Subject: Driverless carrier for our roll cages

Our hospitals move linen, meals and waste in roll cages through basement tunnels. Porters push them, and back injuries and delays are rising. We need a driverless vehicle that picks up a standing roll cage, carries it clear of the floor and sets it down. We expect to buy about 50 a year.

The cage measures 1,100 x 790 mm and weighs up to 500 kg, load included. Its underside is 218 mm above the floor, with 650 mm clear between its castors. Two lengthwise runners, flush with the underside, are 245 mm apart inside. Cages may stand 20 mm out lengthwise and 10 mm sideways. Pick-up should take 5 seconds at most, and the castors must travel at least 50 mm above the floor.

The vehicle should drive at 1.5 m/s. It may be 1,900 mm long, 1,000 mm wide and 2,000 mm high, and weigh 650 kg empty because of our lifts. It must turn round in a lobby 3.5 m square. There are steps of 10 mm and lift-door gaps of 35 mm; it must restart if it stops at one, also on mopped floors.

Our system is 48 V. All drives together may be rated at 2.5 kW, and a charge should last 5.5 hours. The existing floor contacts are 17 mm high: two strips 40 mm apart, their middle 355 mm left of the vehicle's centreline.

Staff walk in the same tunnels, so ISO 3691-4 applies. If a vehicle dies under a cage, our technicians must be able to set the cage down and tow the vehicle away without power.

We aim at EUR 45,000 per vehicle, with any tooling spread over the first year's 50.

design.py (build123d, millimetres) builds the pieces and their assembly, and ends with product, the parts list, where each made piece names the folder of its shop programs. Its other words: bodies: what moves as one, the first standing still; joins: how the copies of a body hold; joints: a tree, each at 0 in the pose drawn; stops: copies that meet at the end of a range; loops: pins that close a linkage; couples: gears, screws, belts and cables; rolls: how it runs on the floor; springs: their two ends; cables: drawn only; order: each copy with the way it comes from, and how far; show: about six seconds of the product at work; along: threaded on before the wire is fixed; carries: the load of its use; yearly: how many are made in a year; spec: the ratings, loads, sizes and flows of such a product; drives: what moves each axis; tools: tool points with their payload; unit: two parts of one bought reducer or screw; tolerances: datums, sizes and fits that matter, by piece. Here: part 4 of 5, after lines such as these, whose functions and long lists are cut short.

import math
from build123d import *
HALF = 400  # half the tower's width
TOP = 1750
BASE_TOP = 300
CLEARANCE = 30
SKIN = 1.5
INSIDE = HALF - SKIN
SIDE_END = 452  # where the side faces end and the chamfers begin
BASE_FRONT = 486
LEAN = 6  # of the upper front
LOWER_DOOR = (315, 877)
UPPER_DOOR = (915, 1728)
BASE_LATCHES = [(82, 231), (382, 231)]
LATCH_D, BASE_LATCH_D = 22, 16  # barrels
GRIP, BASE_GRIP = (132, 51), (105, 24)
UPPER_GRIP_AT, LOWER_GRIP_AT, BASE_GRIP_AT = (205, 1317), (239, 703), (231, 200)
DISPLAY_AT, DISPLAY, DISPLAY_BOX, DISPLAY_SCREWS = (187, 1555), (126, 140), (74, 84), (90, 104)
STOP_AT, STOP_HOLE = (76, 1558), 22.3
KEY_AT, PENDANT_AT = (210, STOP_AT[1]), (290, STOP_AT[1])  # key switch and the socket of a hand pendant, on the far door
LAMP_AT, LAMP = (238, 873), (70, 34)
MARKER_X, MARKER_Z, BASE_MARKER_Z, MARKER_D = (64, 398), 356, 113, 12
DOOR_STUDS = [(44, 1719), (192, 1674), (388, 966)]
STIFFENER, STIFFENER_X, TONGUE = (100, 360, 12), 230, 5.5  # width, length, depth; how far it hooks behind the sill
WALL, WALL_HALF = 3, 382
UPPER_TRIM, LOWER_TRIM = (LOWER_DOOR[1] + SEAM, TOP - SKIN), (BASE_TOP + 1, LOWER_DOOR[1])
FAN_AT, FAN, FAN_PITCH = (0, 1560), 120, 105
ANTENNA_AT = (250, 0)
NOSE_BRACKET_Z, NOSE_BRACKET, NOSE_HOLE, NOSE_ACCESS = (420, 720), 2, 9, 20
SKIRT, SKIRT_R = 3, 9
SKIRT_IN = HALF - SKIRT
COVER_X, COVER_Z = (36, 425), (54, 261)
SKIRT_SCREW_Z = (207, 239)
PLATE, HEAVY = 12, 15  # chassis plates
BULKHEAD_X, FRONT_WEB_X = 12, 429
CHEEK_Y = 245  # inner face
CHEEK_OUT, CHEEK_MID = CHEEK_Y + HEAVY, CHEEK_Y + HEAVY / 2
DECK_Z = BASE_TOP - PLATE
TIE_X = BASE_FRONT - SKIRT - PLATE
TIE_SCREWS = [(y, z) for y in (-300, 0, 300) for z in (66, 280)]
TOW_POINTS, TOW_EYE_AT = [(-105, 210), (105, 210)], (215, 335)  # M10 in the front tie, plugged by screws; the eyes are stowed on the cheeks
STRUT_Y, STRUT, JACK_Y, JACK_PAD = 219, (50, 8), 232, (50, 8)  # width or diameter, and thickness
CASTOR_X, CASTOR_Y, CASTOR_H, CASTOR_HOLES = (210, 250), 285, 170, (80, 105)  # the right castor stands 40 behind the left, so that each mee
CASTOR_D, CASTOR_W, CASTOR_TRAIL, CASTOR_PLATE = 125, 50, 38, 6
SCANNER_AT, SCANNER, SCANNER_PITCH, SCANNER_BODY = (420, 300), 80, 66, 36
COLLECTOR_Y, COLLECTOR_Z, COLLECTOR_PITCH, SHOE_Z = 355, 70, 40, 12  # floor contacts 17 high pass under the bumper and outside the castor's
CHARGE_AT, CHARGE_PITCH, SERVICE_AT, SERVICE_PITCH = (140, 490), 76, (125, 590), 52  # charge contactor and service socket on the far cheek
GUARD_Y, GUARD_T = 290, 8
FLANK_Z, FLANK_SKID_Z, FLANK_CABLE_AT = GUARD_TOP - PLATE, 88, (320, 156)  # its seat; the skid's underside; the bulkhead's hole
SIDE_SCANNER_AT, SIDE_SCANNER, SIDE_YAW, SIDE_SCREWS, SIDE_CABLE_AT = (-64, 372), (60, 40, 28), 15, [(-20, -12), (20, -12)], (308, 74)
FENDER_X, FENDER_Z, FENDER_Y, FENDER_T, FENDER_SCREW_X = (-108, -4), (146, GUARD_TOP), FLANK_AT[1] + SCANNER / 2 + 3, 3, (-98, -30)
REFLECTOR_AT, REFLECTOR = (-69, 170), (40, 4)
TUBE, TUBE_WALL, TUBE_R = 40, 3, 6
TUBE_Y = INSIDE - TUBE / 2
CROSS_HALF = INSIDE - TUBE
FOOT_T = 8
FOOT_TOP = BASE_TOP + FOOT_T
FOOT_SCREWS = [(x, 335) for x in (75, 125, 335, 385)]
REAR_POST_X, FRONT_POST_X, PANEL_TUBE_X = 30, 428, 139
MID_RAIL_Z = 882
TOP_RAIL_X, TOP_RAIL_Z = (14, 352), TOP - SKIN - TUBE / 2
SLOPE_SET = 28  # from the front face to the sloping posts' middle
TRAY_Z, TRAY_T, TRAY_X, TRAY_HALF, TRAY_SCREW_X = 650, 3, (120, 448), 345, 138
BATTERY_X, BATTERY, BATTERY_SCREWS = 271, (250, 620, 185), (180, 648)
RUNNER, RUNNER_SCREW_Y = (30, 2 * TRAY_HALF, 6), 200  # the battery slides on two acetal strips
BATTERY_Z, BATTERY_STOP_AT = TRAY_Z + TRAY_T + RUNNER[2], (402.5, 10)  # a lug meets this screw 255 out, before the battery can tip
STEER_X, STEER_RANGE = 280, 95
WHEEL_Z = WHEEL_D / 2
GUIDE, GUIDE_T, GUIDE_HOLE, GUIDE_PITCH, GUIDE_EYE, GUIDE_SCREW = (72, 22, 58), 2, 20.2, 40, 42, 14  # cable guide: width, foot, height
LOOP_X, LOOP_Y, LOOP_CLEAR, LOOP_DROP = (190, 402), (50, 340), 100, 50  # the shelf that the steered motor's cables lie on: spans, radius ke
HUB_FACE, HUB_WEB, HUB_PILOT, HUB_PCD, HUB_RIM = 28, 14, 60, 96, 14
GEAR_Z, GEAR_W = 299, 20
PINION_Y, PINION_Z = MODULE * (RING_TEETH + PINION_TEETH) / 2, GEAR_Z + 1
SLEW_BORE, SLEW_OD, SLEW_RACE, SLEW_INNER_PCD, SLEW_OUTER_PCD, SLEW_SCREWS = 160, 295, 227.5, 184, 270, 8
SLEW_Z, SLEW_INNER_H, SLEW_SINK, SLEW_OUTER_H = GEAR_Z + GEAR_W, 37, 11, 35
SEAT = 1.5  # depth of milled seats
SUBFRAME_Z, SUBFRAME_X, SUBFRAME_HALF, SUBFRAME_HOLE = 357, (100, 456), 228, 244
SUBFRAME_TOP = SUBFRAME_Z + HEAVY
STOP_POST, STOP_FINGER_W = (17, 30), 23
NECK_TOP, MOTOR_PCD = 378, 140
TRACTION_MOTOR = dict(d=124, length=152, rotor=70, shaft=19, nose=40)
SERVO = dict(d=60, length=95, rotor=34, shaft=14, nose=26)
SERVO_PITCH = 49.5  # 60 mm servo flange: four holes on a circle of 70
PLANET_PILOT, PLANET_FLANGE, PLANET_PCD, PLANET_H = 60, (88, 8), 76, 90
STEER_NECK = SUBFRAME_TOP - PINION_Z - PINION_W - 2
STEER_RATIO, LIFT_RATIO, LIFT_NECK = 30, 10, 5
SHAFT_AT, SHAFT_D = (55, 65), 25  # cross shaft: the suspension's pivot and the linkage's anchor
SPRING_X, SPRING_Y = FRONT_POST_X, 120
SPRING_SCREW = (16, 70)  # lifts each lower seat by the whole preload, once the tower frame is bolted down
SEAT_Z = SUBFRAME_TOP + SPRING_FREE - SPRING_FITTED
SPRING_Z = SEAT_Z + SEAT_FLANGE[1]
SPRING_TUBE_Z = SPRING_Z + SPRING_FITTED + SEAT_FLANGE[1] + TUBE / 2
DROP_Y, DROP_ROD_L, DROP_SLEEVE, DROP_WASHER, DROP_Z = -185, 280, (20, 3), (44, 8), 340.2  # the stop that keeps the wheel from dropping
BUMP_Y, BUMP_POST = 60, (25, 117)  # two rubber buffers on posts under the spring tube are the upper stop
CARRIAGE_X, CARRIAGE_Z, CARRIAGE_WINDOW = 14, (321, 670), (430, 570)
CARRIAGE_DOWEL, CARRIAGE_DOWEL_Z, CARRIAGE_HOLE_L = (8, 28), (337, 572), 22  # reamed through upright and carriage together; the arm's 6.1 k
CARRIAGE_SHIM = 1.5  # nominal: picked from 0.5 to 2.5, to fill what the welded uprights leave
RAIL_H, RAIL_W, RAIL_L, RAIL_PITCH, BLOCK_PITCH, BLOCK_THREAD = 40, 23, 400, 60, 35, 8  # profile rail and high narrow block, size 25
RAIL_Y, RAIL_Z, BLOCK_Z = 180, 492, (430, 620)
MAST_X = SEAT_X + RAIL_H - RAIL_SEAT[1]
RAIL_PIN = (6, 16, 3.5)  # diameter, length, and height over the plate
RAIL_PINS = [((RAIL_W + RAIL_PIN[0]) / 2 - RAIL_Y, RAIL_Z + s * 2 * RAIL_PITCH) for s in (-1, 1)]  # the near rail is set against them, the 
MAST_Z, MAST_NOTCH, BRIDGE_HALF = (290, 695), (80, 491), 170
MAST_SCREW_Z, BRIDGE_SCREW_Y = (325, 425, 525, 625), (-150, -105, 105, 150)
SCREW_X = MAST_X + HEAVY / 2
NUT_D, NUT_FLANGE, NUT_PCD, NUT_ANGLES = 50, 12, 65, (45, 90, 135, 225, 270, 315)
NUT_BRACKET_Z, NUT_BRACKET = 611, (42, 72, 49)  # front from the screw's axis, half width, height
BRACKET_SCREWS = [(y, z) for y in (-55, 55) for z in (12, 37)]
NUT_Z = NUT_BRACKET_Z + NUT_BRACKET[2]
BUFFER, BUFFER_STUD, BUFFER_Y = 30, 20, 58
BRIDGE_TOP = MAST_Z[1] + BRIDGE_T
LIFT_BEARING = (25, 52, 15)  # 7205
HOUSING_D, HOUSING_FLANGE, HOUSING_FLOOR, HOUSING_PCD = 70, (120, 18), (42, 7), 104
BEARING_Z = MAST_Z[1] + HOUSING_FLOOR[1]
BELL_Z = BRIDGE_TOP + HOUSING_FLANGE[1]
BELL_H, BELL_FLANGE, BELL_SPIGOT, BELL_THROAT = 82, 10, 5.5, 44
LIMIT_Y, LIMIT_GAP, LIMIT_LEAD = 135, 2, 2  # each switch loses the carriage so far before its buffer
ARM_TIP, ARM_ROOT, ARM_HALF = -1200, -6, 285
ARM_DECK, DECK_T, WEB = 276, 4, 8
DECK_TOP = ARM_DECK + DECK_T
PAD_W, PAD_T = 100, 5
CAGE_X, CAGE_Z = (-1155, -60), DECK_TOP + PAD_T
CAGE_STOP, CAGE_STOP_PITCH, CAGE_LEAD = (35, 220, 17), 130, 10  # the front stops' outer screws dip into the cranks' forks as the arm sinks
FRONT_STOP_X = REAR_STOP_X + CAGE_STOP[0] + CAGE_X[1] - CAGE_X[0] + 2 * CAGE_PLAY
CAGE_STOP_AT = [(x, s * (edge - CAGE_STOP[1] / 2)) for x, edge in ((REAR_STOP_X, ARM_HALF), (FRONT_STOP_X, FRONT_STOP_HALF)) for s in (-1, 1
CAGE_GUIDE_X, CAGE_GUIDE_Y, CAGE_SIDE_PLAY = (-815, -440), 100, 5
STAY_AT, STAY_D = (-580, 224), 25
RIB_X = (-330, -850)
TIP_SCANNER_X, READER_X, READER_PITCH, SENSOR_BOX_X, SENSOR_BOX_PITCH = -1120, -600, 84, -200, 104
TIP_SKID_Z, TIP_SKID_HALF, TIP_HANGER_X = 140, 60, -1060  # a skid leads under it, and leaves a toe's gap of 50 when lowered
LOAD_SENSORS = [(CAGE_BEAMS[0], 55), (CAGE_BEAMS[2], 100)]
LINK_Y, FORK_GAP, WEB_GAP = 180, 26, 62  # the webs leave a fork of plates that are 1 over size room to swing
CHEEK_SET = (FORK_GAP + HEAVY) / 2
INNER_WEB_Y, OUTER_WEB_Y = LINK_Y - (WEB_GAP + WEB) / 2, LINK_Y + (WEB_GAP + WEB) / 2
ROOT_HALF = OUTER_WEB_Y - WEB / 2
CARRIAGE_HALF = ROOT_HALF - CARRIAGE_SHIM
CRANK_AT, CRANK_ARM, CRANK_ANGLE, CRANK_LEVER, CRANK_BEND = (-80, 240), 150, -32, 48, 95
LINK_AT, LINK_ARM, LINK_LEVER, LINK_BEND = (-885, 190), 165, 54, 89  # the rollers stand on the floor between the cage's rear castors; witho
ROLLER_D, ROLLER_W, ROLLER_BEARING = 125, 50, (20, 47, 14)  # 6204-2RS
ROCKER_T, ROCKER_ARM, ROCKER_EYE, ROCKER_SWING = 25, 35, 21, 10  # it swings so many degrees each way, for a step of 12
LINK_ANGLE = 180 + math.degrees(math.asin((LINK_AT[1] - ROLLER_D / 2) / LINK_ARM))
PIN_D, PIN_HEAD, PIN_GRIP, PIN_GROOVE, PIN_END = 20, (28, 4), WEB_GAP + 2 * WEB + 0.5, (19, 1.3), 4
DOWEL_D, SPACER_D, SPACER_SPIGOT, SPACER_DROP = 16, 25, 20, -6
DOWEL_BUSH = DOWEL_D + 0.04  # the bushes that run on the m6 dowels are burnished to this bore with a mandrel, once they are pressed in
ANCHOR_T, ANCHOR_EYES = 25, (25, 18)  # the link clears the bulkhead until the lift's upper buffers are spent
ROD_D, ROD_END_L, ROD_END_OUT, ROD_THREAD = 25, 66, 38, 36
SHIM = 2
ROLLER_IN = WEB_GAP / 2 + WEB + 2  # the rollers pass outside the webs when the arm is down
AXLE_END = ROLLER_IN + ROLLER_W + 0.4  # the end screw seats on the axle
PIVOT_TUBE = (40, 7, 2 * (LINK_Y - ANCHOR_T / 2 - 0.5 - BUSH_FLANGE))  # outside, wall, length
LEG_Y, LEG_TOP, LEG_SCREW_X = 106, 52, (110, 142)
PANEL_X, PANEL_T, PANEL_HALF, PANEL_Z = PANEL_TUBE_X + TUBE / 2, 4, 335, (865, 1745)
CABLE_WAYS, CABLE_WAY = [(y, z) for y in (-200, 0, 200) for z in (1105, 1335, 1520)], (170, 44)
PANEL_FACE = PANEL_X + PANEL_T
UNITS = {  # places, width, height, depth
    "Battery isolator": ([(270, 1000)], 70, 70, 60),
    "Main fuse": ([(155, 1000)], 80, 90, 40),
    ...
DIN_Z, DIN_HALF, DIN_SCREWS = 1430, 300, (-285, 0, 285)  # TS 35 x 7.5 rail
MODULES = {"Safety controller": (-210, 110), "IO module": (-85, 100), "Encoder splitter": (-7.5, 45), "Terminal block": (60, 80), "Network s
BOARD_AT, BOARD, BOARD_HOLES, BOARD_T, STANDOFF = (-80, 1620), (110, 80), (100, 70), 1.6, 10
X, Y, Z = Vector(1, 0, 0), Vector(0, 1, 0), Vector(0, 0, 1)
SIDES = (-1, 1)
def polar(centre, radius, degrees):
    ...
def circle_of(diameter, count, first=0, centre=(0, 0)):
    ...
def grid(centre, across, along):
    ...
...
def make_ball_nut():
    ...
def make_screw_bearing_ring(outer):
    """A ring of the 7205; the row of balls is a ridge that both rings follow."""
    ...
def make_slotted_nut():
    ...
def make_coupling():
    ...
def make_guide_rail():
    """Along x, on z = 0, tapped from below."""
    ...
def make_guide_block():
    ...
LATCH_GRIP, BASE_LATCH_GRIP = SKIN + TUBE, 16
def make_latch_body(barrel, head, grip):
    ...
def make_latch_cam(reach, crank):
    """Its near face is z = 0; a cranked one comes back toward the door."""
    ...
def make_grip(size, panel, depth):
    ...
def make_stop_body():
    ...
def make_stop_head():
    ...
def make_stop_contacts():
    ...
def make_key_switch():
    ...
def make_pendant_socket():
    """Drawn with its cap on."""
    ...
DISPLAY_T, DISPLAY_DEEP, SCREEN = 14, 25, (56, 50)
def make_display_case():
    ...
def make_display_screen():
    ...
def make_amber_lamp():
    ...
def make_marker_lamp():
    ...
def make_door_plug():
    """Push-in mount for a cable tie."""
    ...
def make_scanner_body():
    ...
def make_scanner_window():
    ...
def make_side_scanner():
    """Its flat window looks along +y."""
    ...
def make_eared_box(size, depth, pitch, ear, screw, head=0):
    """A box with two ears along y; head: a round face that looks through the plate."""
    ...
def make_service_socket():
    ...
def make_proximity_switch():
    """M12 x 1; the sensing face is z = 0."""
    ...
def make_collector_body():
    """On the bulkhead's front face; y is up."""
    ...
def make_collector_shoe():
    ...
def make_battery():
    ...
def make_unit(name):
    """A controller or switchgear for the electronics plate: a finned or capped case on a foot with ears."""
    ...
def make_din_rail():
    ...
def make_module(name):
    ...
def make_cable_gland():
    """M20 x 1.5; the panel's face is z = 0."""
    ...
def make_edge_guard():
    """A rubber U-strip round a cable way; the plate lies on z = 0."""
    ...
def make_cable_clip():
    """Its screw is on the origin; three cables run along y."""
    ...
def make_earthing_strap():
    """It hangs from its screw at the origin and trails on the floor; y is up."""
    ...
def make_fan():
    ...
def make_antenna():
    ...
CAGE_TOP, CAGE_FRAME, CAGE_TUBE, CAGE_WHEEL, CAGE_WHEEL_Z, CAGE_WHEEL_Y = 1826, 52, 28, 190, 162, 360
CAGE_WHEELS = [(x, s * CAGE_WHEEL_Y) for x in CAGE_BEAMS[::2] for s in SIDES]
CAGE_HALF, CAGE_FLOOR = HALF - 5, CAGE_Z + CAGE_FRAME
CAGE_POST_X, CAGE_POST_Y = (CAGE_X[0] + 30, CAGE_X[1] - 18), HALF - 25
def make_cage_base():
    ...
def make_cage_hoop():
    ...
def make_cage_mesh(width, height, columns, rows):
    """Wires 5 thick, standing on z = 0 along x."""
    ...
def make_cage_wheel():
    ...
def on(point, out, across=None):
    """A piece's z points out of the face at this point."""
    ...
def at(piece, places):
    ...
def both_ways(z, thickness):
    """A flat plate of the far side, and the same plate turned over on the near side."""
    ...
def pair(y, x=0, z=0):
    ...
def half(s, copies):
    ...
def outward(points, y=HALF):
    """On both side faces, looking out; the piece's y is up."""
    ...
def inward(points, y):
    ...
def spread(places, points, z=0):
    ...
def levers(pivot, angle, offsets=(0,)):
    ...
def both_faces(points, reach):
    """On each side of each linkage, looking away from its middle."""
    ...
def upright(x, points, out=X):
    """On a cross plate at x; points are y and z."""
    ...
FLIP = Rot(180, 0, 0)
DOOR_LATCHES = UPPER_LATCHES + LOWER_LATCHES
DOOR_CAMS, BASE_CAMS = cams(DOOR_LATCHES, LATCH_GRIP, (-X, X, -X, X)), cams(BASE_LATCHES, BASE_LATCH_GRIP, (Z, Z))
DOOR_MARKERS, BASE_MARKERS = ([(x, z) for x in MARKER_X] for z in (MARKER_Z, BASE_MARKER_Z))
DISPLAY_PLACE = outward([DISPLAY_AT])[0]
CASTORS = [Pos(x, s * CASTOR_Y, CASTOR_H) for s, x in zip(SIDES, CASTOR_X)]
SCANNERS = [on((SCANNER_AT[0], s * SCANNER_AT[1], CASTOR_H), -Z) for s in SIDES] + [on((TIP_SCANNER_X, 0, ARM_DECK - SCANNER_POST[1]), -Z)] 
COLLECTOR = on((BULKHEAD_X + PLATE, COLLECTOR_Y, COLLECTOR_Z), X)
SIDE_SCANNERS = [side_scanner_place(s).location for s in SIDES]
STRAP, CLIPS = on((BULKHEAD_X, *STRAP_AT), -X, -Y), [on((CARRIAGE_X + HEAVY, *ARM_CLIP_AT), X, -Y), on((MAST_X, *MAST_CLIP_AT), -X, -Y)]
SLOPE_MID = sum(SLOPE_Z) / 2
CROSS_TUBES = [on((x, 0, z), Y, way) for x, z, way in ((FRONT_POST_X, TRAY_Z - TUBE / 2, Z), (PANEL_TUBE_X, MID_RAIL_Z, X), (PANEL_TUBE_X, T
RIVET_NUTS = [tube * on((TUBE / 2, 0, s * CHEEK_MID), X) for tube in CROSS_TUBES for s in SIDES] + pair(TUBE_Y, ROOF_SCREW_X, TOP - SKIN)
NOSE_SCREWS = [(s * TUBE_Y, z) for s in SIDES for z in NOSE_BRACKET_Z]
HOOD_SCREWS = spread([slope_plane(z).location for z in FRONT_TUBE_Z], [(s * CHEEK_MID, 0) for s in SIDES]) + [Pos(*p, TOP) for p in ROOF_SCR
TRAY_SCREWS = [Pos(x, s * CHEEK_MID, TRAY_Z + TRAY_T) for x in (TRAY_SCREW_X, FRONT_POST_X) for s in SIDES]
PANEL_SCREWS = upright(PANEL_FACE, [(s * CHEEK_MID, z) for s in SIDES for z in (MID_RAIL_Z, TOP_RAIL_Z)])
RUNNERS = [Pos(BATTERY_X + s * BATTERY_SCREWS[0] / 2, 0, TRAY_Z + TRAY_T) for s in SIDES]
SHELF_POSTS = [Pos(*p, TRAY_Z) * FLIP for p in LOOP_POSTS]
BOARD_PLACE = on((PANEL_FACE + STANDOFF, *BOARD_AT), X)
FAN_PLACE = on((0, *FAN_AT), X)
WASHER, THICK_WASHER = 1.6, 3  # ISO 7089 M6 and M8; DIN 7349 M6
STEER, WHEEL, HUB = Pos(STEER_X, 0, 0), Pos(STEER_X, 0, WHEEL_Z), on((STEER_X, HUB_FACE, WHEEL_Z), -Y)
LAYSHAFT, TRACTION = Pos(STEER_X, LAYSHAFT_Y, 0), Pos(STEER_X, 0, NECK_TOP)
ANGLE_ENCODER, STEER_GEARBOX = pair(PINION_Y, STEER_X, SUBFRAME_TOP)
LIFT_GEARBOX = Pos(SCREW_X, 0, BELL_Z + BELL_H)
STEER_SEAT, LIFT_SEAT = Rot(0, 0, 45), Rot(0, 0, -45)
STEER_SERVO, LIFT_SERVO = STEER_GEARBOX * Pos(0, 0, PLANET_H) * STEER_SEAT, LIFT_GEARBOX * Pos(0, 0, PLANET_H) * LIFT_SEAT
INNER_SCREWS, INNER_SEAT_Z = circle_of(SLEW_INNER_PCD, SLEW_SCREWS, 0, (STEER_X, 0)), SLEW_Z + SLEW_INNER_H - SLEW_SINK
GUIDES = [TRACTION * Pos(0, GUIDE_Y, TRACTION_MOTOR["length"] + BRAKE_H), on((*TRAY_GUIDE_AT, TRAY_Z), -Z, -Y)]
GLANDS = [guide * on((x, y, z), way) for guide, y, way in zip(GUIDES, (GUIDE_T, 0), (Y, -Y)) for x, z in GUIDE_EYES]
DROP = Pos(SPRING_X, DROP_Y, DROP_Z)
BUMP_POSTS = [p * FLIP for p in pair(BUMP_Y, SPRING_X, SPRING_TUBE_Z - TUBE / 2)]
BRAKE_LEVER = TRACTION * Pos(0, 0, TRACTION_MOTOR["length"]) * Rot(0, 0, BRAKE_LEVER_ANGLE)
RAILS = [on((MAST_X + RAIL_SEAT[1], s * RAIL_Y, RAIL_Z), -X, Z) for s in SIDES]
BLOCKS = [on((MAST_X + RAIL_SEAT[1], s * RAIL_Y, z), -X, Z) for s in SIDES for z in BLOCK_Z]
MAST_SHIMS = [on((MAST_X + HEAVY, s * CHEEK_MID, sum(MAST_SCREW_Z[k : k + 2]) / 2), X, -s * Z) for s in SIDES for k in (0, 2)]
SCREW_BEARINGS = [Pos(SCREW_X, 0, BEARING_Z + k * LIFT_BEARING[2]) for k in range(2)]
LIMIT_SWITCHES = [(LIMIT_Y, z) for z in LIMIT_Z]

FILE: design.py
CAGE_STOPS = [Pos(x, y, DECK_TOP) * Rot(0, 0, 180 * (x == FRONT_STOP_X)) for x, y in CAGE_STOP_AT] + [Pos(x, s * CAGE_GUIDE_Y, DECK_TOP) * Rot(0, 0, 90 * s) for x in CAGE_GUIDE_X for s in SIDES]
READER, SENSOR_BOX = on((READER_X, 0, ARM_DECK), -Z), on((SENSOR_BOX_X, 0, ARM_DECK), -Z)
EAR = 4  # of sensors and controllers

ROD_WAY = Vector(LINK_PIN[0] - CRANK_PIN[0], 0, LINK_PIN[1] - CRANK_PIN[1]).normalized()
ROD_ENDS, LEFT_ROD_ENDS = ([on((x, s * LINK_Y, z), way, Y.cross(way)) for s in SIDES] for (x, z), way in ((CRANK_PIN, ROD_WAY), (LINK_PIN, -ROD_WAY)))
ANCHOR_ANGLE = math.degrees(math.atan2(CRANK_END[1] - SHAFT_AT[1], CRANK_END[0] - SHAFT_AT[0]))
DOWEL_L, BALL_W = 55, 21
AXLES = [on((AXLE_AT[0] - s * e * ROCKER_ARM, s * LINK_Y, AXLE_AT[1]), e * Y) for s in SIDES for e in SIDES]
ROLLERS = spread(AXLES, [(0, 0)], ROLLER_IN)
ROLLER_BEARINGS = [roller * Pos(0, 0, z) for roller in ROLLERS for z in (0, ROLLER_W - ROLLER_BEARING[2])]
PIVOT_PINS = outward([CRANK_AT, LINK_AT], INNER_WEB_Y - WEB / 2)
CAGE_MESH_TOP = CAGE_TOP - CAGE_TUBE - CAGE_FLOOR - 8

if __name__ == "__main__":
    assembly = Compound(children=[
        # chassis
        Pos(BULKHEAD_X, 0, 0) * make_bulkhead(),  # Bulkhead-1
        *at(make_chassis_cheek(), pair(CHEEK_MID)),  # Chassis cheek
        *at(make_chassis_deck(), both_ways(DECK_Z, PLATE)),  # Chassis deck
        *at(make_castor_shelf(), both_ways(CASTOR_H, PLATE)),  # Castor shelf
        *at(make_front_web(), [Pos(FRONT_WEB_X + PLATE, 0, 0) * Rot(0, 0, 180), Pos(FRONT_WEB_X, 0, 0)]),  # Front web
        Pos(TIE_X, 0, 0) * make_front_tie(),  # Front tie-1
        Pos(0, 0, CLEARANCE) * make_bumper_beam(),  # Bumper beam-1
        *at(make_bumper_strut(), pair(STRUT_Y)),  # Bumper strut
        *at(make_jack_pad(), pair(JACK_Y, TIE_X - JACK_PAD[0] / 2, CLEARANCE - JACK_PAD[1])),  # Jack pad
        *at(make_tow_eye(), outward([TOW_EYE_AT], CHEEK_OUT)),  # Tow eye
        *at(make_sensor_guard(), pair(GUARD_Y + GUARD_T / 2)),  # Sensor guard
        *at(make_flank_shelf(), both_ways(FLANK_Z, PLATE)),  # Flank shelf
        *at(make_flank_skid(), both_ways(FLANK_SKID_Z, GUARD_T)),  # Flank skid
        *at(make_shaft_sleeve(), inward([SHAFT_AT], CHEEK_Y)),  # Shaft sleeve
        *at(make_castor_plate(), CASTORS),  # Castor plate
        *at(make_castor_fork(), CASTORS),  # Castor fork
        *at(make_castor_wheel(), spread(CASTORS, [(-CASTOR_TRAIL, 0)], CASTOR_AXLE)),  # Castor wheel
        *at(make_screw("ISO4762", 10, 16), [p * FLIP for p in spread(CASTORS, grid((0, 0), *CASTOR_HOLES), -CASTOR_PLATE)]),  # Castor screw
        *at(make_scanner_body(), SCANNERS),  # Safety scanner
        *at(make_scanner_window(), SCANNERS),  # Scanner window
        *at(make_screw("ISO4762", 5, 45), spread(SCANNERS, grid((0, 0), SCANNER_PITCH, SCANNER_PITCH), SCANNER_BODY)),  # Scanner screw
        *at(make_side_scanner(), SIDE_SCANNERS),  # Side scanner
        *at(make_screw("ISO4762", 4, 35), spread(SIDE_SCANNERS, SIDE_SCREWS, SIDE_SCANNER[2])),  # Side scanner screw
        *at(make_fender(), pair(FENDER_Y + FENDER_T / 2)),  # Fender
        *at(make_screw("ISO7380", 5, 10), outward(FENDER_SCREWS, FENDER_Y + FENDER_T)),  # Fender screw
        *at(make_reflector(), outward([REFLECTOR_AT], FENDER_Y + FENDER_T)),  # Reflector
        COLLECTOR * make_collector_body(),  # Charging collector-1
        *at(make_collector_shoe(), spread([COLLECTOR], [(s * COLLECTOR_PITCH / 2, 0) for s in SIDES])),  # Collector shoe
        *at(make_screw("ISO4762", 8, 30), upright(BULKHEAD_X, [(COLLECTOR_Y + s * COLLECTOR_PITCH / 2, COLLECTOR_Z) for s in SIDES], -X)),  # Collector screw
        on((CHARGE_AT[0], CHEEK_OUT, CHARGE_AT[1]), Y, Z) * make_eared_box((80, 60), 60, CHARGE_PITCH, EAR, 5),  # Charge contactor-1
        on((SERVICE_AT[0], CHEEK_OUT, SERVICE_AT[1]), Y, Z) * make_service_socket(),  # Service socket-1
        *at(make_screw("ISO4762", 5, 10), half(1, outward(CHARGE_SCREWS, CHEEK_OUT + EAR))),  # Contactor screw
        STRAP * make_earthing_strap(),  # Earthing strap-1
        *at(make_screw("ISO7380", 6, 12), [STRAP * Pos(0, 0, 3)] + spread(CLIPS, [(0, 0)], 1.6)),  # Clip screw
        # skirts
        Pos() * make_near_skirt(),  # Near skirt-1
        Pos() * make_far_skirt(),  # Far skirt-1
        Pos() * make_front_skirt(),  # Front skirt-1
        *at(make_screw("ISO7380", 6, 12), outward([(x + PLATE / 2, z) for x in (BULKHEAD_X, FRONT_WEB_X) for z in SKIRT_SCREW_Z])),  # Skirt screw
        *at(make_screw("ISO7380", 6, 12), upright(BASE_FRONT, TIE_SCREWS)),  # Front skirt screw
        *at(make_screw("ISO7380", 10, 16), upright(BASE_FRONT, TOW_POINTS)),  # Tow point screw
        *at(make_base_cover(), pair(HALF - SKIRT / 2)),  # Base cover
        *at(make_cover_tongue(), pair(SKIRT_IN - SKIN / 2, STIFFENER_X, COVER_Z[0])),  # Cover tongue
        *at(make_latch_body(BASE_LATCH_D, 22, BASE_LATCH_GRIP), outward(BASE_LATCHES)),  # Base latch
        *at(make_nut(BASE_LATCH_D, 19, 2.5), inward(BASE_LATCHES, SKIRT_IN)),  # Base latch nut
        *at(make_latch_cam(45, BASE_LATCH_GRIP - SKIRT), BASE_CAMS),  # Base latch cam
        *at(make_grip(BASE_GRIP, SKIRT, 16), outward([BASE_GRIP_AT])),  # Base grip
        *at(make_side_bumper(), [Pos((BUMPER_START + SIDE_END) / 2, s * HALF, 0) * Rot(0, 0, 90 + 90 * s) for s in SIDES]),  # Side bumper
        *at(make_corner_bumper(), [Pos((SIDE_END + BASE_FRONT) / 2, s * (HALF + chamfer_y(BASE_FRONT)) / 2, 0) * Rot(0, 0, 90 + s * CHAMFER_ANGLE) for s in SIDES]),  # Corner bumper
        Pos(BASE_FRONT, 0, 0) * Rot(0, 0, 90) * make_front_bumper(),  # Front bumper-1
        # tower frame
        *at(make_frame_foot(), both_ways(BASE_TOP, FOOT_T)),  # Frame foot
        *at(make_rear_post(), pair(TUBE_Y, REAR_POST_X, FOOT_TOP + REAR_POST_L / 2)),  # Rear post
        *at(make_front_post(), pair(TUBE_Y, FRONT_POST_X, FOOT_TOP + FRONT_POST_L / 2)),  # Front post
        *at(make_mid_rail(), [p * Rot(0, 90, 0) for p in pair(TUBE_Y, REAR_POST_X + (TUBE + MID_RAIL_L) / 2, MID_RAIL_Z)]),  # Mid rail
        *at(make_sloping_post(), [p * Rot(0, -LEAN, 0) for p in pair(TUBE_Y, front_x(SLOPE_MID) - SLOPE_SET / math.cos(math.radians(LEAN)), SLOPE_MID)]),  # Sloping post
        *at(make_top_rail(), [p * Rot(0, 90, 0) for p in pair(TUBE_Y, sum(TOP_RAIL_X) / 2, TOP_RAIL_Z)]),  # Top rail
        *at(make_cross_tube(), CROSS_TUBES),  # Cross tube
        *at(make_rivet_nut(), RIVET_NUTS),  # Rivet nut
        on((SPRING_X, 0, SPRING_TUBE_Z), Y, Z) * make_spring_tube(),  # Spring tube-1
        *at(make_upper_spring_seat(), [p * FLIP for p in pair(SPRING_Y, SPRING_X, SPRING_TUBE_Z - TUBE / 2)]),  # Upper spring seat
        *at(make_buffer_post(), BUMP_POSTS),  # Buffer post
        *at(make_screw("ISO4762", 12, 20), [Pos(x, s * y, FOOT_TOP) for s in SIDES for x, y in FOOT_SCREWS]),  # Frame screw
        *at(make_upper_trim(), [Pos(0, 0, sum(UPPER_TRIM) / 2) * Rot(90 + 90 * s, 0, 0) for s in SIDES]),  # Upper trim
        *at(make_lower_trim(), [Pos(0, 0, sum(LOWER_TRIM) / 2) * Rot(90 + 90 * s, 0, 0) for s in SIDES]),  # Lower trim
        *at(make_band(), pair(HALF - SKIN / 2)),  # Band
        *at(make_sill(), pair(HALF - SKIN / 2)),  # Sill
        *at(make_clinch_nut(5), upright(SKIN, WALL_SCREWS)),  # Wall nut
        # hood, nose and rear wall
        Pos() * make_front_cover(),  # Front cover-1
        Pos() * make_roof(),  # Roof-1
        *at(make_ring(6.4, 12, WASHER), HOOD_SCREWS),  # Hood washer
        *at(make_screw("ISO7380", 6, 20), spread(HOOD_SCREWS, [(0, 0)], WASHER)),  # Hood screw
        Pos(*ANTENNA_AT, TOP) * make_antenna(),  # Antenna-1
        Pos(*ANTENNA_AT, TOP - SKIN) * FLIP * make_nut(12, 17, 4),  # Antenna nut-1
        Pos() * make_nose(),  # Nose-1
        Pos() * make_nose_cap(),  # Nose cap-1
        *at(make_near_nose_bracket(), [Pos(0, 0, z) for z in NOSE_BRACKET_Z]),  # Near nose bracket
        *at(make_far_nose_bracket(), [Pos(0, 0, z) for z in NOSE_BRACKET_Z]),  # Far nose bracket
        *at(make_clinch_nut(6), upright(FRONT_POST_X + TUBE / 2 + NOSE_BRACKET, NOSE_SCREWS)),  # Nose nut
        *at(make_ring(6.4, 17, THICK_WASHER), upright(FRONT_POST_X + TUBE / 2 - TUBE_WALL, NOSE_SCREWS, -X)),  # Nose washer
        *at(make_screw("ISO4762", 6, 16), upright(FRONT_POST_X + TUBE / 2 - TUBE_WALL - THICK_WASHER, NOSE_SCREWS, -X)),  # Nose screw
        Pos(-WALL, 0, 0) * make_rear_wall(),  # Rear wall-1
        *at(make_screw("ISO7380", 5, 10), upright(-WALL, WALL_SCREWS, -X)),  # Wall screw
        FAN_PLACE * make_fan(),  # Fan-1
        *at(make_screw("ISO7380", 4, 35), [p * FLIP for p in spread([FAN_PLACE], grid((0, 0), FAN_PITCH, FAN_PITCH), -WALL)]),  # Fan screw
        *at(make_lock_nut(4), spread([FAN_PLACE], grid((0, 0), FAN_PITCH, FAN_PITCH), 25)),  # Fan nut
        # doors
        Pos(0, SKIN / 2 - HALF, 0) * make_display_door(),  # Display door-1
        Pos(0, HALF - SKIN / 2, 0) * make_upper_door(),  # Upper door-1
        *at(make_lower_door(), pair(HALF - SKIN / 2)),  # Lower door
        *at(make_door_stiffener(), [Pos(STIFFENER_X, s * INSIDE, door[0] - TONGUE) * Rot(0, 0, 90 + 90 * s) for s in SIDES for door in (UPPER_DOOR, LOWER_DOOR)]),  # Door stiffener
        *at(make_latch_body(LATCH_D, 35, LATCH_GRIP), outward(DOOR_LATCHES)),  # Door latch
        *at(make_nut(LATCH_D, 27, 3), inward(DOOR_LATCHES, INSIDE)),  # Door latch nut
        *at(make_latch_cam(60, 0), DOOR_CAMS),  # Door latch cam
        *at(make_screw("ISO7380", 5, 10), [p * Pos(0, 0, -3) * FLIP for p in DOOR_CAMS + BASE_CAMS]),  # Cam screw
        *at(make_grip(GRIP, SKIN, 22), outward([UPPER_GRIP_AT, LOWER_GRIP_AT])),  # Door grip
        *at(make_stop_body(), outward([STOP_AT])),  # Stop button
        *at(make_stop_head(), outward([STOP_AT])),  # Stop head
        *at(make_stop_contacts(), outward([STOP_AT])),  # Stop contacts
        outward([KEY_AT])[1] * make_key_switch(),  # Key switch-1
        outward([KEY_AT])[1] * make_stop_contacts(),  # Key contacts-1
        outward([PENDANT_AT])[1] * make_pendant_socket(),  # Pendant socket-1
        inward([PENDANT_AT], INSIDE)[1] * make_nut(LATCH_D, 27, 3),  # Pendant nut-1
        DISPLAY_PLACE * make_display_case(),  # Display-1
        DISPLAY_PLACE * make_display_screen(),  # Display screen-1
        *at(make_clinch_nut(4), [p * FLIP for p in spread([DISPLAY_PLACE], grid((0, 0), *DISPLAY_SCREWS), -SKIN)]),  # Display nut
        *at(make_screw("ISO7380", 4, 16), spread([DISPLAY_PLACE], grid((0, 0), *DISPLAY_SCREWS), DISPLAY_T - 2)),  # Display screw
        *at(make_door_plug(), outward(DOOR_STUDS)),  # Tie mount
        *at(make_amber_lamp(), outward([LAMP_AT], INSIDE)),  # Amber lamp
        *at(make_nut(10, 16, 5), inward([(LAMP_AT[0], MID_RAIL_Z)], CROSS_HALF)),  # Amber lamp nut
        *at(make_marker_lamp(), outward(DOOR_MARKERS) + outward(BASE_MARKERS)),  # Marker lamp
        *at(make_nut(MARKER_D, 15, 2.8), inward(DOOR_MARKERS, INSIDE) + inward(BASE_MARKERS, SKIRT_IN)),  # Marker nut
        # battery and electronics
        Pos(0, 0, TRAY_Z) * make_battery_tray(),  # Battery tray-1
        *at(make_clinch_nut(6), [Pos(*p, TRAY_Z) * FLIP for p in grid((BATTERY_X, 0), *BATTERY_SCREWS)]),  # Battery nut
        *at(make_clinch_nut(4), [Pos(*p, TRAY_Z + TRAY_T) for p in TRAY_GUIDE_NUTS]),  # Guide nut
        *at(make_ring(6.4, 12, WASHER), TRAY_SCREWS + PANEL_SCREWS),  # Plate washer
        *at(make_screw("ISO4762", 6, 20), spread(TRAY_SCREWS + PANEL_SCREWS, [(0, 0)], WASHER)),  # Plate screw
        *at(make_battery_runner(), RUNNERS),  # Battery runner
        *at(make_screw("ISO10642", 6, 10), spread(RUNNERS, [(0, s * RUNNER_SCREW_Y) for s in SIDES], RUNNER[2])),  # Runner screw
        Pos(*BATTERY_STOP_AT, TRAY_Z + TRAY_T) * make_screw("ISO4762", 6, 10),  # Battery stop screw-1
        Pos(BATTERY_X, 0, BATTERY_Z) * make_battery(),  # Battery-1
        *at(make_screw("ISO4762", 6, 20), [Pos(*p, BATTERY_Z + EAR) for p in grid((BATTERY_X, 0), *BATTERY_SCREWS)]),  # Battery screw
        *at(make_standoff(4, 7, LOOP_DROP), SHELF_POSTS),  # Shelf post
        Pos(0, 0, TRAY_Z - LOOP_DROP - GUIDE_T) * make_loop_shelf(),  # Loop shelf-1
        *at(make_screw("ISO4762", 4, 8), spread(SHELF_POSTS, [(0, 0)], LOOP_DROP + GUIDE_T)),  # Shelf screw
        Pos(PANEL_X, 0, 0) * make_electronics_plate(),  # Electronics plate-1
        *at(make_edge_guard(), upright(PANEL_X, CABLE_WAYS)),  # Edge guard
        *at(make_unit("Battery isolator"), upright(PANEL_FACE, UNITS["Battery isolator"][0])),  # Battery isolator
        *at(make_unit("Main fuse"), upright(PANEL_FACE, UNITS["Main fuse"][0])),  # Main fuse
        *at(make_unit("Main contactor"), upright(PANEL_FACE, UNITS["Main contactor"][0])),  # Main contactor
        *at(make_unit("Bus bar block"), upright(PANEL_FACE, UNITS["Bus bar block"][0])),  # Bus bar block
        *at(make_unit("DC converter"), upright(PANEL_FACE, UNITS["DC converter"][0])),  # DC converter
        *at(make_unit("Traction controller"), upright(PANEL_FACE, UNITS["Traction controller"][0])),  # Traction controller
        *at(make_unit("Servo controller"), upright(PANEL_FACE, UNITS["Servo controller"][0])),  # Servo controller
        *at(make_unit("Navigation computer"), upright(PANEL_FACE, UNITS["Navigation computer"][0])),  # Navigation computer
        *at(make_unit("Sounder"), upright(PANEL_FACE, UNITS["Sounder"][0])),  # Sounder
        *at(make_screw("ISO4762", 4, 8), upright(PANEL_FACE + EAR, [p for points in UNIT_SCREWS.values() for p in points])),  # Unit screw
        on((PANEL_FACE, 0, DIN_Z), X) * make_din_rail(),  # Mounting rail-1
        *at(make_screw("ISO4762", 4, 6), upright(PANEL_FACE + 1, [(y, DIN_Z) for y in DIN_SCREWS])),  # Mounting rail screw
        on((PANEL_FACE, MODULES["Safety controller"][0], DIN_Z), X) * make_module("Safety controller"),  # Safety controller-1
        on((PANEL_FACE, MODULES["IO module"][0], DIN_Z), X) * make_module("IO module"),  # IO module-1
        on((PANEL_FACE, MODULES["Encoder splitter"][0], DIN_Z), X) * make_module("Encoder splitter"),  # Encoder splitter-1
        on((PANEL_FACE, MODULES["Terminal block"][0], DIN_Z), X) * make_module("Terminal block"),  # Terminal block-1
        on((PANEL_FACE, MODULES["Network switch"][0], DIN_Z), X) * make_module("Network switch"),  # Network switch-1
        on((PANEL_FACE, MODULES["Wireless client"][0], DIN_Z), X) * make_module("Wireless client"),  # Wireless client-1
        *at(make_standoff(3, 5.5, STANDOFF), spread([BOARD_PLACE], grid((0, 0), *BOARD_HOLES), -STANDOFF)),  # Standoff
        BOARD_PLACE * make_lamp_board(),  # Lamp board-1
        *at(make_screw("ISO4762", 3, 6), spread([BOARD_PLACE], grid((0, 0), *BOARD_HOLES), BOARD_T)),  # Board screw
        # suspension
        Pos(STEER_X, 0, SUBFRAME_Z) * make_subframe_plate(),  # Subframe plate-1
        *at(make_subframe_leg(), pair(LEG_Y)),  # Subframe leg
        Pos(SUBFRAME_X[0], 0, 0) * make_subframe_web(),  # Subframe web-1

        on((SHAFT_AT[0], 0, SHAFT_AT[1]), Y) * make_pivot_tube(),  # Pivot tube-1
        *at(make_screw("ISO4762", 8, 30), [Pos(x, s * LEG_Y, SUBFRAME_TOP) for s in SIDES for x in LEG_SCREW_X]),  # Leg screw
        *at(make_spring_seat(), pair(SPRING_Y, SPRING_X, SEAT_Z)),  # Spring seat
        *at(make_screw("ISO4017", *SPRING_SCREW), [p * FLIP for p in pair(SPRING_Y, SPRING_X, SUBFRAME_Z)]),  # Spring screw
        *at(make_flanged_bush(SHAFT_D, SHAFT_D + 3, 35), outward([SHAFT_AT], PIVOT_TUBE[2] / 2)),  # Subframe bush
        on((SHAFT_AT[0], 0, SHAFT_AT[1]), Y) * make_cross_shaft(),  # Cross shaft-1
        *at(make_ring(10.5, 30, 2.5), outward([SHAFT_AT], SHAFT_L / 2)),  # Shaft washer
        *at(make_screw("ISO4762", 10, 20), outward([SHAFT_AT], SHAFT_L / 2 + 2.5)),  # Shaft screw
        *at(make_suspension_spring(), pair(SPRING_Y, SPRING_X, SPRING_Z)),  # Suspension spring
        DROP * make_drop_sleeve(),  # Drop sleeve-1
        DROP * FLIP * make_drop_washer(),  # Drop washer-1
        DROP * Pos(0, 0, DROP_ROD_L - 27) * make_threaded_rod(),  # Drop rod-1
        *at(make_lock_nut(12), [DROP * Pos(0, 0, -DROP_WASHER[1]) * FLIP, DROP * Pos(0, 0, DROP_L + TUBE)]),  # Drop nut
        # steering
        STEER * Pos(0, 0, SLEW_Z) * make_slewing_outer_ring(),  # Slewing outer ring-1
        STEER * Pos(0, 0, SLEW_Z) * make_slewing_inner_ring(),  # Slewing inner ring-1
        *at(make_screw("ISO4762", 10, 35), spread([STEER], circle_of(SLEW_OUTER_PCD, SLEW_SCREWS, 180 / SLEW_SCREWS), SUBFRAME_TOP)),  # Outer ring screw
        *at(make_screw("ISO4762", 10, 60), [Pos(*p, INNER_SEAT_Z) for p in INNER_SCREWS[1:]]),  # Inner ring screw
        Pos(*INNER_SCREWS[0], INNER_SEAT_Z) * make_steering_stop_post(),  # Steering stop post-1
        Pos(*INNER_SCREWS[0], INNER_SEAT_Z + STOP_POST[1]) * make_screw("ISO4762", 10, 90),  # Stop post screw-1
        STEER * Pos(0, 0, GEAR_Z) * make_ring_gear(),  # Ring gear-1
        *at(make_steering_pinion(), pair(PINION_Y, STEER_X, PINION_Z)),  # Steering pinion
        *at(make_ring(8.4, 24, 2), [p * FLIP for p in pair(PINION_Y, STEER_X, PINION_Z)]),  # Pinion washer
        *at(make_screw("ISO4762", 8, 16), [p * FLIP for p in pair(PINION_Y, STEER_X, PINION_Z - 2)]),  # Pinion screw
        ANGLE_ENCODER * make_angle_encoder_case(),  # Angle encoder-1
        ANGLE_ENCODER * make_angle_encoder_shaft(),  # Angle encoder shaft-1
        STEER_GEARBOX * make_planetary_case(STEER_NECK),  # Steering gearbox-1
        STEER_GEARBOX * make_planet_carrier(STEER_NECK, True),  # Steering carrier-1
        STEER_GEARBOX * STEER_SEAT * make_sun_gear(),  # Steering sun gear-1
        *at(make_screw("ISO4762", 5, 20), spread([ANGLE_ENCODER, STEER_GEARBOX, LIFT_GEARBOX], circle_of(PLANET_PCD, 4, 45), PLANET_FLANGE[1])),  # Flange screw
        STEER_SERVO * make_servo_stator(),  # Steering stator-1
        STEER_SERVO * make_rotor(**SERVO, brake=0),  # Steering rotor-1
        STEER_SERVO * Pos(0, 0, SERVO["length"]) * make_encoder(),  # Steering encoder-1
        *at(make_screw("ISO4762", 4, 16), spread([STEER_SERVO, LIFT_SERVO], grid((0, 0), SERVO_PITCH, SERVO_PITCH), 8)),  # Servo screw
        # traction
        STEER * make_traction_gearbox_case(),  # Traction gearbox-1
        WHEEL * make_wheel_shaft(),  # Wheel shaft-1
        LAYSHAFT * make_layshaft(),  # Layshaft-1
        STEER * make_input_pinion(),  # Input pinion-1
        on((STEER_X, WHEEL_BEARINGS[0][3], WHEEL_Z), Y) * make_ring(*WHEEL_BEARINGS[0][:3]),  # Wheel bearing-1
        on((STEER_X, WHEEL_BEARINGS[1][3], WHEEL_Z), Y) * make_ring(*WHEEL_BEARINGS[1][:3]),  # Wheel end bearing-1
        on((STEER_X, WHEEL_BEARINGS[0][3], WHEEL_Z), -Y) * make_ring(*WHEEL_BEARINGS[0][:2], 6),  # Wheel seal-1
        *at(make_ring(*ROLLER_BEARING), [LAYSHAFT * Pos(0, 0, z) for z in LAYSHAFT_BEARINGS] + [STEER * Pos(0, 0, INPUT_BEARING_Z)]),  # Gearbox bearing
        HUB * make_wheel_hub(),  # Wheel hub-1
        WHEEL * make_drive_tyre(),  # Drive tyre-1
        *at(make_screw("ISO4762", 10, 25), spread([HUB], circle_of(HUB_PCD, 6), HUB_WEB)),  # Wheel screw
        TRACTION * make_traction_stator(),  # Traction stator-1
        TRACTION * make_rotor(**TRACTION_MOTOR, brake=BRAKE_H),  # Traction rotor-1
        TRACTION * Pos(0, 0, TRACTION_MOTOR["length"]) * make_brake(**TRACTION_MOTOR, height=BRAKE_H, tapped=BRAKE_SCREWS),  # Traction brake-1
        BRAKE_LEVER * make_brake_lever(),  # Brake lever-1
        BRAKE_LEVER * make_brake_switch(),  # Brake switch-1
        TRACTION * Pos(0, 0, TRACTION_MOTOR["length"] + BRAKE_H) * Rot(0, 0, -90) * make_encoder(),  # Traction encoder-1
        *at(make_screw("ISO4762", 6, 25), spread([TRACTION], circle_of(MOTOR_PCD, 4, 45), 12)),  # Motor screw
        *at(make_cable_guide(), GUIDES),  # Cable guide
        *at(make_cable_gland(), GLANDS),  # Cable gland
        *at(make_nut(20, 26, 6), [p * Pos(0, 0, -GUIDE_T) * FLIP for p in GLANDS]),  # Gland nut
        *at(make_screw("ISO4762", 4, 8), spread(GUIDES, GUIDE_SCREWS, GUIDE_T)),  # Guide screw
        # mast and lift drive
        Pos(MAST_X, 0, 0) * make_mast_plate(),  # Mast plate-1
        *at(make_mast_shim(), MAST_SHIMS),  # Mast shim
        *at(make_screw("ISO4762", 8, 30), upright(MAST_X, [(s * CHEEK_MID, z) for s in SIDES for z in MAST_SCREW_Z], -X)),  # Mast screw
        *at(make_pin(*RAIL_PIN[:2]), upright(MAST_X - RAIL_PIN[2], RAIL_PINS)),  # Rail pin
        *at(make_guide_rail(), RAILS),  # Guide rail
        *at(make_screw("ISO4762", 6, 25), upright(MAST_X + HEAVY, [(s * RAIL_Y, z) for s in SIDES for z in RAIL_HOLES])),  # Rail screw
        *at(make_guide_block(), BLOCKS),  # Guide block
        *at(make_screw("ISO4762", 6, 20), spread(BLOCKS, grid((0, 0), BLOCK_PITCH, BLOCK_PITCH), RAIL_H + HEAVY - SEAT)),  # Block screw
        Pos(SCREW_X, 0, MAST_Z[1]) * make_mast_bridge(),  # Mast bridge-1
        *at(make_screw("ISO4762", 8, 40), [Pos(SCREW_X, y, BRIDGE_TOP) for y in BRIDGE_SCREW_Y]),  # Bridge screw
        *at(make_buffer(), pair(BUFFER_Y, SCREW_X, MAST_NOTCH[1]) + [p * FLIP for p in pair(BUFFER_Y, SCREW_X, MAST_Z[1])] + spread(BUMP_POSTS, [(0, 0)], BUMP_POST[1])),  # Buffer
        *at(make_proximity_switch(), upright(CARRIAGE_X + HEAVY + LIMIT_GAP, LIMIT_SWITCHES) + [on((*p, CAGE_Z - LIMIT_GAP), -Z) for p in LOAD_SENSORS]),  # Inductive switch
        *at(make_nut(12, 17, 4), upright(MAST_X + HEAVY, LIMIT_SWITCHES) + [on((*p, ARM_DECK), -Z) for p in LOAD_SENSORS]),  # Switch nut
        Pos(SCREW_X, 0, MAST_Z[1]) * make_bearing_housing(),  # Bearing housing-1
        *at(make_screw_bearing_ring(True), SCREW_BEARINGS),  # Screw bearing outer ring
        *at(make_screw_bearing_ring(False), SCREW_BEARINGS),  # Screw bearing inner ring
        Pos(SCREW_X, 0, BEARING_Z) * make_ball_screw(),  # Ball screw-1
        Pos(SCREW_X, 0, NUT_Z) * make_ball_nut(),  # Ball nut-1
        *at(make_screw("ISO4762", 8, 30), [Pos(*polar((SCREW_X, 0), NUT_PCD / 2, a), NUT_Z + NUT_FLANGE) for a in NUT_ANGLES]),  # Ball nut screw
        Pos(SCREW_X, 0, BEARING_Z + 2 * LIFT_BEARING[2]) * make_slotted_nut(),  # Slotted nut-1
        Pos(SCREW_X, 0, COUPLING_Z) * make_coupling(),  # Coupling-1
        Pos(SCREW_X, 0, BELL_Z) * make_motor_bell(),  # Motor bell-1
        *at(make_screw("ISO4762", 6, 45), [Pos(*p, BELL_Z + BELL_FLANGE) for p in circle_of(HOUSING_PCD, 4, 45, (SCREW_X, 0))]),  # Bell screw
        LIFT_GEARBOX * make_planetary_case(LIFT_NECK),  # Lift gearbox-1
        LIFT_GEARBOX * make_planet_carrier(LIFT_NECK, False),  # Lift carrier-1
        LIFT_GEARBOX * LIFT_SEAT * make_sun_gear(),  # Lift sun gear-1
        LIFT_SERVO * make_servo_stator(),  # Lift stator-1
        LIFT_SERVO * make_rotor(**SERVO, brake=SERVO_BRAKE_H, wound=True),  # Lift rotor-1
        LIFT_SERVO * Pos(0, 0, SERVO["length"]) * make_brake(**SERVO, height=SERVO_BRAKE_H),  # Lift brake-1
        LIFT_SERVO * Pos(0, 0, SERVO["length"] + SERVO_BRAKE_H) * make_encoder(hollow=True),  # Lift encoder-1
        # arm
        Pos(0, 0, ARM_DECK) * make_arm_deck(),  # Arm deck-1
        *at(make_arm_side(), pair(ARM_HALF - WEB / 2)),  # Arm side
        *at(make_inner_web(), pair(INNER_WEB_Y)),  # Inner web
        *at(make_outer_web(), pair(OUTER_WEB_Y)),  # Outer web
        *at(make_arm_rib(), [Pos(x, 0, 0) for x in RIB_X]),  # Arm rib
        Pos(ARM_TIP, 0, 0) * make_tip_plate(),  # Tip plate-1
        Pos(CARRIAGE_X, 0, 0) * make_root_bar(),  # Root bar-1
        Pos(TIP_HANGER_X, 0, 0) * make_skid_hanger(),  # Skid hanger-1
        Pos(0, 0, TIP_SKID_Z) * make_tip_skid(),  # Tip skid-1
        *at(make_scanner_post(), [on((*p, ARM_DECK), -Z) for p in grid((TIP_SCANNER_X, 0), SCANNER_PITCH, SCANNER_PITCH)]),  # Scanner post
        *at(make_side_stay(), outward([STAY_AT], OUTER_WEB_Y + WEB / 2)),  # Side stay
        *at(make_ring(10.5, 20, 2), outward([STAY_AT], ARM_HALF)),  # Stay washer
        *at(make_screw("ISO7380", 10, 25), outward([STAY_AT], ARM_HALF + 2)),  # Stay screw
        *at(make_hole_plug(), outward([CRANK_AT], ARM_HALF)),  # Hole plug
        Pos(CARRIAGE_X, 0, 0) * make_carriage_plate(),  # Carriage plate-1
        *at(make_carriage_shim(), [p * Rot(180 * k, 0, 0) for k, point in enumerate(CARRIAGE_DOWELS) for p in pair(CARRIAGE_HALF + CARRIAGE_SHIM / 2, *point)]),  # Carriage shim
        *at(make_ring(8.4, 16, WASHER), outward(CARRIAGE_SCREWS, ROOT_HALF + WEB)),  # Carriage washer
        *at(make_screw("ISO4762", 8, 30), outward(CARRIAGE_SCREWS, ROOT_HALF + WEB + WASHER)),  # Carriage screw
        *at(make_pin(*CARRIAGE_DOWEL), inward(CARRIAGE_DOWELS, ROOT_HALF + WEB)),  # Carriage dowel
        Pos(SCREW_X, 0, NUT_BRACKET_Z) * make_nut_bracket(),  # Nut bracket-1
        *at(make_screw("ISO4762", 10, 35), upright(CARRIAGE_X, [(y, NUT_BRACKET_Z + z) for y, z in BRACKET_SCREWS], -X)),  # Bracket screw
        *at(make_cable_clip(), CLIPS),  # Cable clip
        *at(make_deck_pad(), pair(ARM_HALF - PAD_W / 2, 0, DECK_TOP)),  # Deck pad
        *at(make_cage_stop(), CAGE_STOPS),  # Cage stop
        *at(make_screw("ISO10642", 6, 30), spread(CAGE_STOPS, [(0, s * CAGE_STOP_PITCH / 2) for s in SIDES], CAGE_STOP[2])),  # Cage stop screw
        *at(make_lock_nut(6), [p * FLIP for p in spread(CAGE_STOPS, [(0, s * CAGE_STOP_PITCH / 2) for s in SIDES], -DECK_T)]),  # Cage stop nut
        READER * make_eared_box((70, 66), 40, READER_PITCH, EAR, 4, 60),  # Tag reader-1
        SENSOR_BOX * make_eared_box((60, 86), 30, SENSOR_BOX_PITCH, EAR, 4),  # Sensor box-1
        *at(make_screw("ISO4762", 4, 8), [p * Pos(0, s * pitch / 2, EAR) for p, pitch in ((READER, READER_PITCH), (SENSOR_BOX, SENSOR_BOX_PITCH)) for s in SIDES]),  # Arm sensor screw
        # linkage
        *at(make_crank_cheek(), levers(CRANK_AT, CRANK_ANGLE, (-CHEEK_SET, CHEEK_SET))),  # Crank cheek
        *at(make_link_cheek(), levers(LINK_AT, LINK_ANGLE, (-CHEEK_SET, CHEEK_SET))),  # Link cheek
        *at(make_cheek_spacer(), [p * Pos(arm / 2, 0, SPACER_DROP) * Rot(90, 0, 0) for pivot, angle, arm in ((CRANK_AT, CRANK_ANGLE, CRANK_ARM), (LINK_AT, LINK_ANGLE, LINK_ARM)) for p in levers(pivot, angle)]),  # Cheek spacer
        *at(make_flanged_bush(PIN_D, PIN_D + 3, 30), both_faces([CRANK_AT, LINK_AT], FORK_GAP / 2 + HEAVY)),  # Pivot bush
        *at(make_pivot_pin(), PIVOT_PINS),  # Pivot pin
        *at(make_circlip(), spread(PIVOT_PINS, [(0, 0)], PIN_GRIP + 0.05)),  # Circlip
        *at(make_anchor_link(), levers(SHAFT_AT, ANCHOR_ANGLE)),  # Anchor link
        *at(make_ring(SHAFT_D, SHAFT_D + 3, ANCHOR_T), outward([SHAFT_AT], LINK_Y - ANCHOR_T / 2)),  # Anchor bush
        *at(make_ring(DOWEL_BUSH, DOWEL_D + 2, ANCHOR_T), outward([CRANK_END], LINK_Y - ANCHOR_T / 2)),  # Anchor end bush
        *at(make_pin(DOWEL_D, DOWEL_L), outward([CRANK_END, CRANK_PIN, LINK_PIN, AXLE_AT], LINK_Y - DOWEL_L / 2)),  # Dowel pin
        *at(make_push_rod(), [p * Pos(0, 0, ROD_END_OUT + ROD_L / 2) for p in ROD_ENDS]),  # Push rod
        *at(make_rod_end(), ROD_ENDS),  # Rod end
        *at(make_nut(16, 24, 8), spread(ROD_ENDS, [(0, 0)], ROD_END_OUT - 8)),  # Jam nut
        *at(make_rod_end(), LEFT_ROD_ENDS),  # Left rod end
        *at(make_ring(DOWEL_D + 0.1, 22, SHIM), both_faces([CRANK_PIN, LINK_PIN], BALL_W / 2 + 0.25)),  # Rod end shim
        *at(make_roller_rocker(), pair(LINK_Y, *AXLE_AT)),  # Roller rocker
        *at(make_ring(DOWEL_BUSH, DOWEL_D + 2, ROCKER_T), outward([AXLE_AT], LINK_Y - ROCKER_T / 2)),  # Rocker bush
        *at(make_roller_axle(), AXLES),  # Roller axle
        *at(make_load_roller(), ROLLERS),  # Load roller
        *at(make_ring(ROLLER_BEARING[0], 28.6, ROLLER_BEARING[2]), ROLLER_BEARINGS),  # Roller inner ring
        *at(make_ring(28.7, *ROLLER_BEARING[1:]), ROLLER_BEARINGS),  # Roller outer ring
        *at(make_ring(20.2, 25, ROLLER_W - 2 * ROLLER_BEARING[2]), spread(ROLLERS, [(0, 0)], ROLLER_BEARING[2])),  # Roller spacer
        *at(make_ring(8.4, 24, 2), spread(AXLES, [(0, 0)], AXLE_END)),  # Axle washer
        *at(make_screw("ISO4762", 8, 16), spread(AXLES, [(0, 0)], AXLE_END + 2)),  # Axle screw
        # the load
        Pos() * make_cage_base(),  # Cage base-1
        *at(make_cage_hoop(), pair(CAGE_POST_Y)),  # Cage hoop
        *at(make_cage_mesh(CAGE_POST_X[1] - CAGE_POST_X[0] - 70, CAGE_MESH_TOP, 8, 13), pair(CAGE_POST_Y, sum(CAGE_POST_X) / 2, CAGE_FLOOR)),  # Cage side
        *at(make_cage_mesh(2 * CAGE_POST_Y - CAGE_TUBE, CAGE_MESH_TOP - 55, 6, 12), [Pos(x, 0, CAGE_FLOOR) * Rot(0, 0, 90) for x in CAGE_POST_X]),  # Cage end
        *at(make_cage_wheel(), [Pos(*p, CAGE_WHEEL_Z) for p in CAGE_WHEELS]),  # Cage wheel
    ])

# ================================================================ parts list
PINK, BLACK, ZINC, BRIGHT = "#e0578a paint", "#101417 paint", "zinc steel", "steel"
S355, S235, DC01, DX51D = "structural steel S355", "mild steel S235", "steel DC01", "galvanised steel DX51D"
MADE = {  # material and finish: pieces and their counts
    (S355, BLACK): {"Bulkhead": 1, "Chassis cheek": 2, "Chassis deck": 2, "Castor shelf": 2, "Front web": 2, "Front tie": 1, "Bumper beam": 1, "Bumper strut": 2, "Jack pad": 2, "Sensor guard": 2, "Flank shelf": 2, "Flank skid": 2, "Fender": 2,
                    "Subframe plate": 1, "Subframe leg": 2, "Subframe web": 1, "Pivot tube": 1, "Root bar": 1, "Skid hanger": 1, "Tip skid": 1,
                    "Mast plate": 1, "Mast bridge": 1, "Arm deck": 1, "Arm side": 2, "Inner web": 2, "Outer web": 2, "Arm rib": 2, "Tip plate": 1, "Side stay": 2, "Scanner post": 4, "Carriage plate": 1, "Nut bracket": 1,
                    "Crank cheek": 4, "Link cheek": 4, "Cheek spacer": 4, "Anchor link": 2, "Roller rocker": 2},
    (S235, BLACK): {"Near skirt": 1, "Far skirt": 1, "Front skirt": 1, "Base cover": 2, "Rear wall": 1, "Shaft sleeve": 2},
    (S355, PINK): {"Upper spring seat": 2, "Buffer post": 2},
    (DC01, BLACK): {"Cover tongue": 2},
    (S235, PINK): {"Frame foot": 2, "Rear post": 2, "Front post": 2, "Mid rail": 2, "Sloping post": 2, "Top rail": 2, "Cross tube": 6, "Spring tube": 1},
    (DC01, PINK): {"Upper trim": 2, "Lower trim": 2, "Band": 2, "Sill": 2, "Front cover": 1, "Roof": 1, "Nose": 1, "Nose cap": 1, "Near nose bracket": 2, "Far nose bracket": 2,
                   "Display door": 1, "Upper door": 1, "Lower door": 2, "Door stiffener": 4},
    (DX51D, ZINC): {"Battery tray": 1, "Electronics plate": 1, "Cable guide": 2, "Loop shelf": 1},
    (S355, ZINC): {"Spring seat": 2},
    (S235, ZINC): {"Drop sleeve": 1, "Drop washer": 1, "Steering stop post": 1, "Push rod": 2},
    ("steel C45", BRIGHT): {"Cross shaft": 1, "Roller axle": 4, "Pivot pin": 4, "Bearing housing": 1},
    ("alloy steel 42CrMo4", BRIGHT): {"Ring gear": 1, "Steering pinion": 2},
    ("aluminium 6061-T6", "aluminium"): {"Motor bell": 1},
    ("stainless steel 304", "stainless steel"): {"Mast shim": 4, "Carriage shim": 4},
    ("spring steel", "blackened steel"): {"Suspension spring": 2},
    ("rubber EPDM", "black rubber"): {"Side bumper": 2, "Corner bumper": 2, "Front bumper": 1},
    ("rubber NBR", "black rubber"): {"Deck pad": 2},
    ("acetal (POM)", "black plastic"): {"Cage stop": 8, "Battery runner": 2},
    ("FR4", "green plastic"): {"Lamp board": 1},
}
STANDARD = {
    "ISO4762 M3x6": {"Board screw": 4}, "ISO4762 M4x6": {"Mounting rail screw": 3}, "ISO4762 M4x8": {"Unit screw": 24, "Guide screw": 4, "Shelf screw": 4, "Arm sensor screw": 4}, "ISO4762 M4x16": {"Servo screw": 8}, "ISO4762 M4x35": {"Side scanner screw": 4},
    "ISO4762 M5x10": {"Contactor screw": 4}, "ISO4762 M5x20": {"Flange screw": 12}, "ISO4762 M5x45": {"Scanner screw": 20},
    "ISO4762 M6x10": {"Battery stop screw": 1}, "ISO4762 M6x16": {"Nose screw": 4}, "ISO4762 M6x20": {"Plate screw": 8, "Battery screw": 4, "Block screw": 16}, "ISO4762 M6x25": {"Motor screw": 4, "Rail screw": 14}, "ISO4762 M6x45": {"Bell screw": 4},
    "ISO4762 M8x16": {"Pinion screw": 2, "Axle screw": 4}, "ISO4762 M8x30": {"Collector screw": 2, "Mast screw": 8, "Ball nut screw": 6, "Leg screw": 4, "Carriage screw": 8}, "ISO4762 M8x40": {"Bridge screw": 4},
    "ISO4762 M10x16": {"Castor screw": 8}, "ISO4762 M10x20": {"Shaft screw": 2}, "ISO4762 M10x25": {"Wheel screw": 6}, "ISO4762 M10x35": {"Outer ring screw": 8, "Bracket screw": 4}, "ISO4762 M10x60": {"Inner ring screw": 7},
    "ISO4762 M10x90": {"Stop post screw": 1}, "ISO4762 M12x20": {"Frame screw": 8}, "ISO4017 M16x70": {"Spring screw": 2},
    "ISO7380 M4x16": {"Display screw": 4}, "ISO7380 M4x35": {"Fan screw": 4}, "ISO7380 M5x10": {"Wall screw": 12, "Cam screw": 12, "Fender screw": 4}, "ISO7380 M6x12": {"Skirt screw": 8, "Front skirt screw": 6, "Clip screw": 3}, "ISO7380 M6x20": {"Hood screw": 8}, "ISO7380 M10x16": {"Tow point screw": 2}, "ISO7380 M10x25": {"Stay screw": 2},
    "ISO10642 M6x10": {"Runner screw": 4}, "ISO10642 M6x30": {"Cage stop screw": 16}, "ROD M12x280": {"Drop rod": 1}, "ISO10511 M4": {"Fan nut": 4}, "ISO7040 M6": {"Cage stop nut": 16}, "ISO7040 M12": {"Drop nut": 2}, "ISO4035 M10": {"Amber lamp nut": 2}, "ISO4035 M16": {"Jam nut": 2},
    "ISO2338 6x16": {"Rail pin": 2}, "ISO2338 8x28": {"Carriage dowel": 4}, "ISO7089 M6": {"Plate washer": 8, "Hood washer": 8}, "ISO7089 M8": {"Carriage washer": 8}, "ISO7089 M10": {"Stay washer": 2}, "CLINCH M4": {"Display nut": 4, "Guide nut": 2}, "CLINCH M5": {"Wall nut": 12}, "CLINCH M6": {"Nose nut": 4, "Battery nut": 4},
}
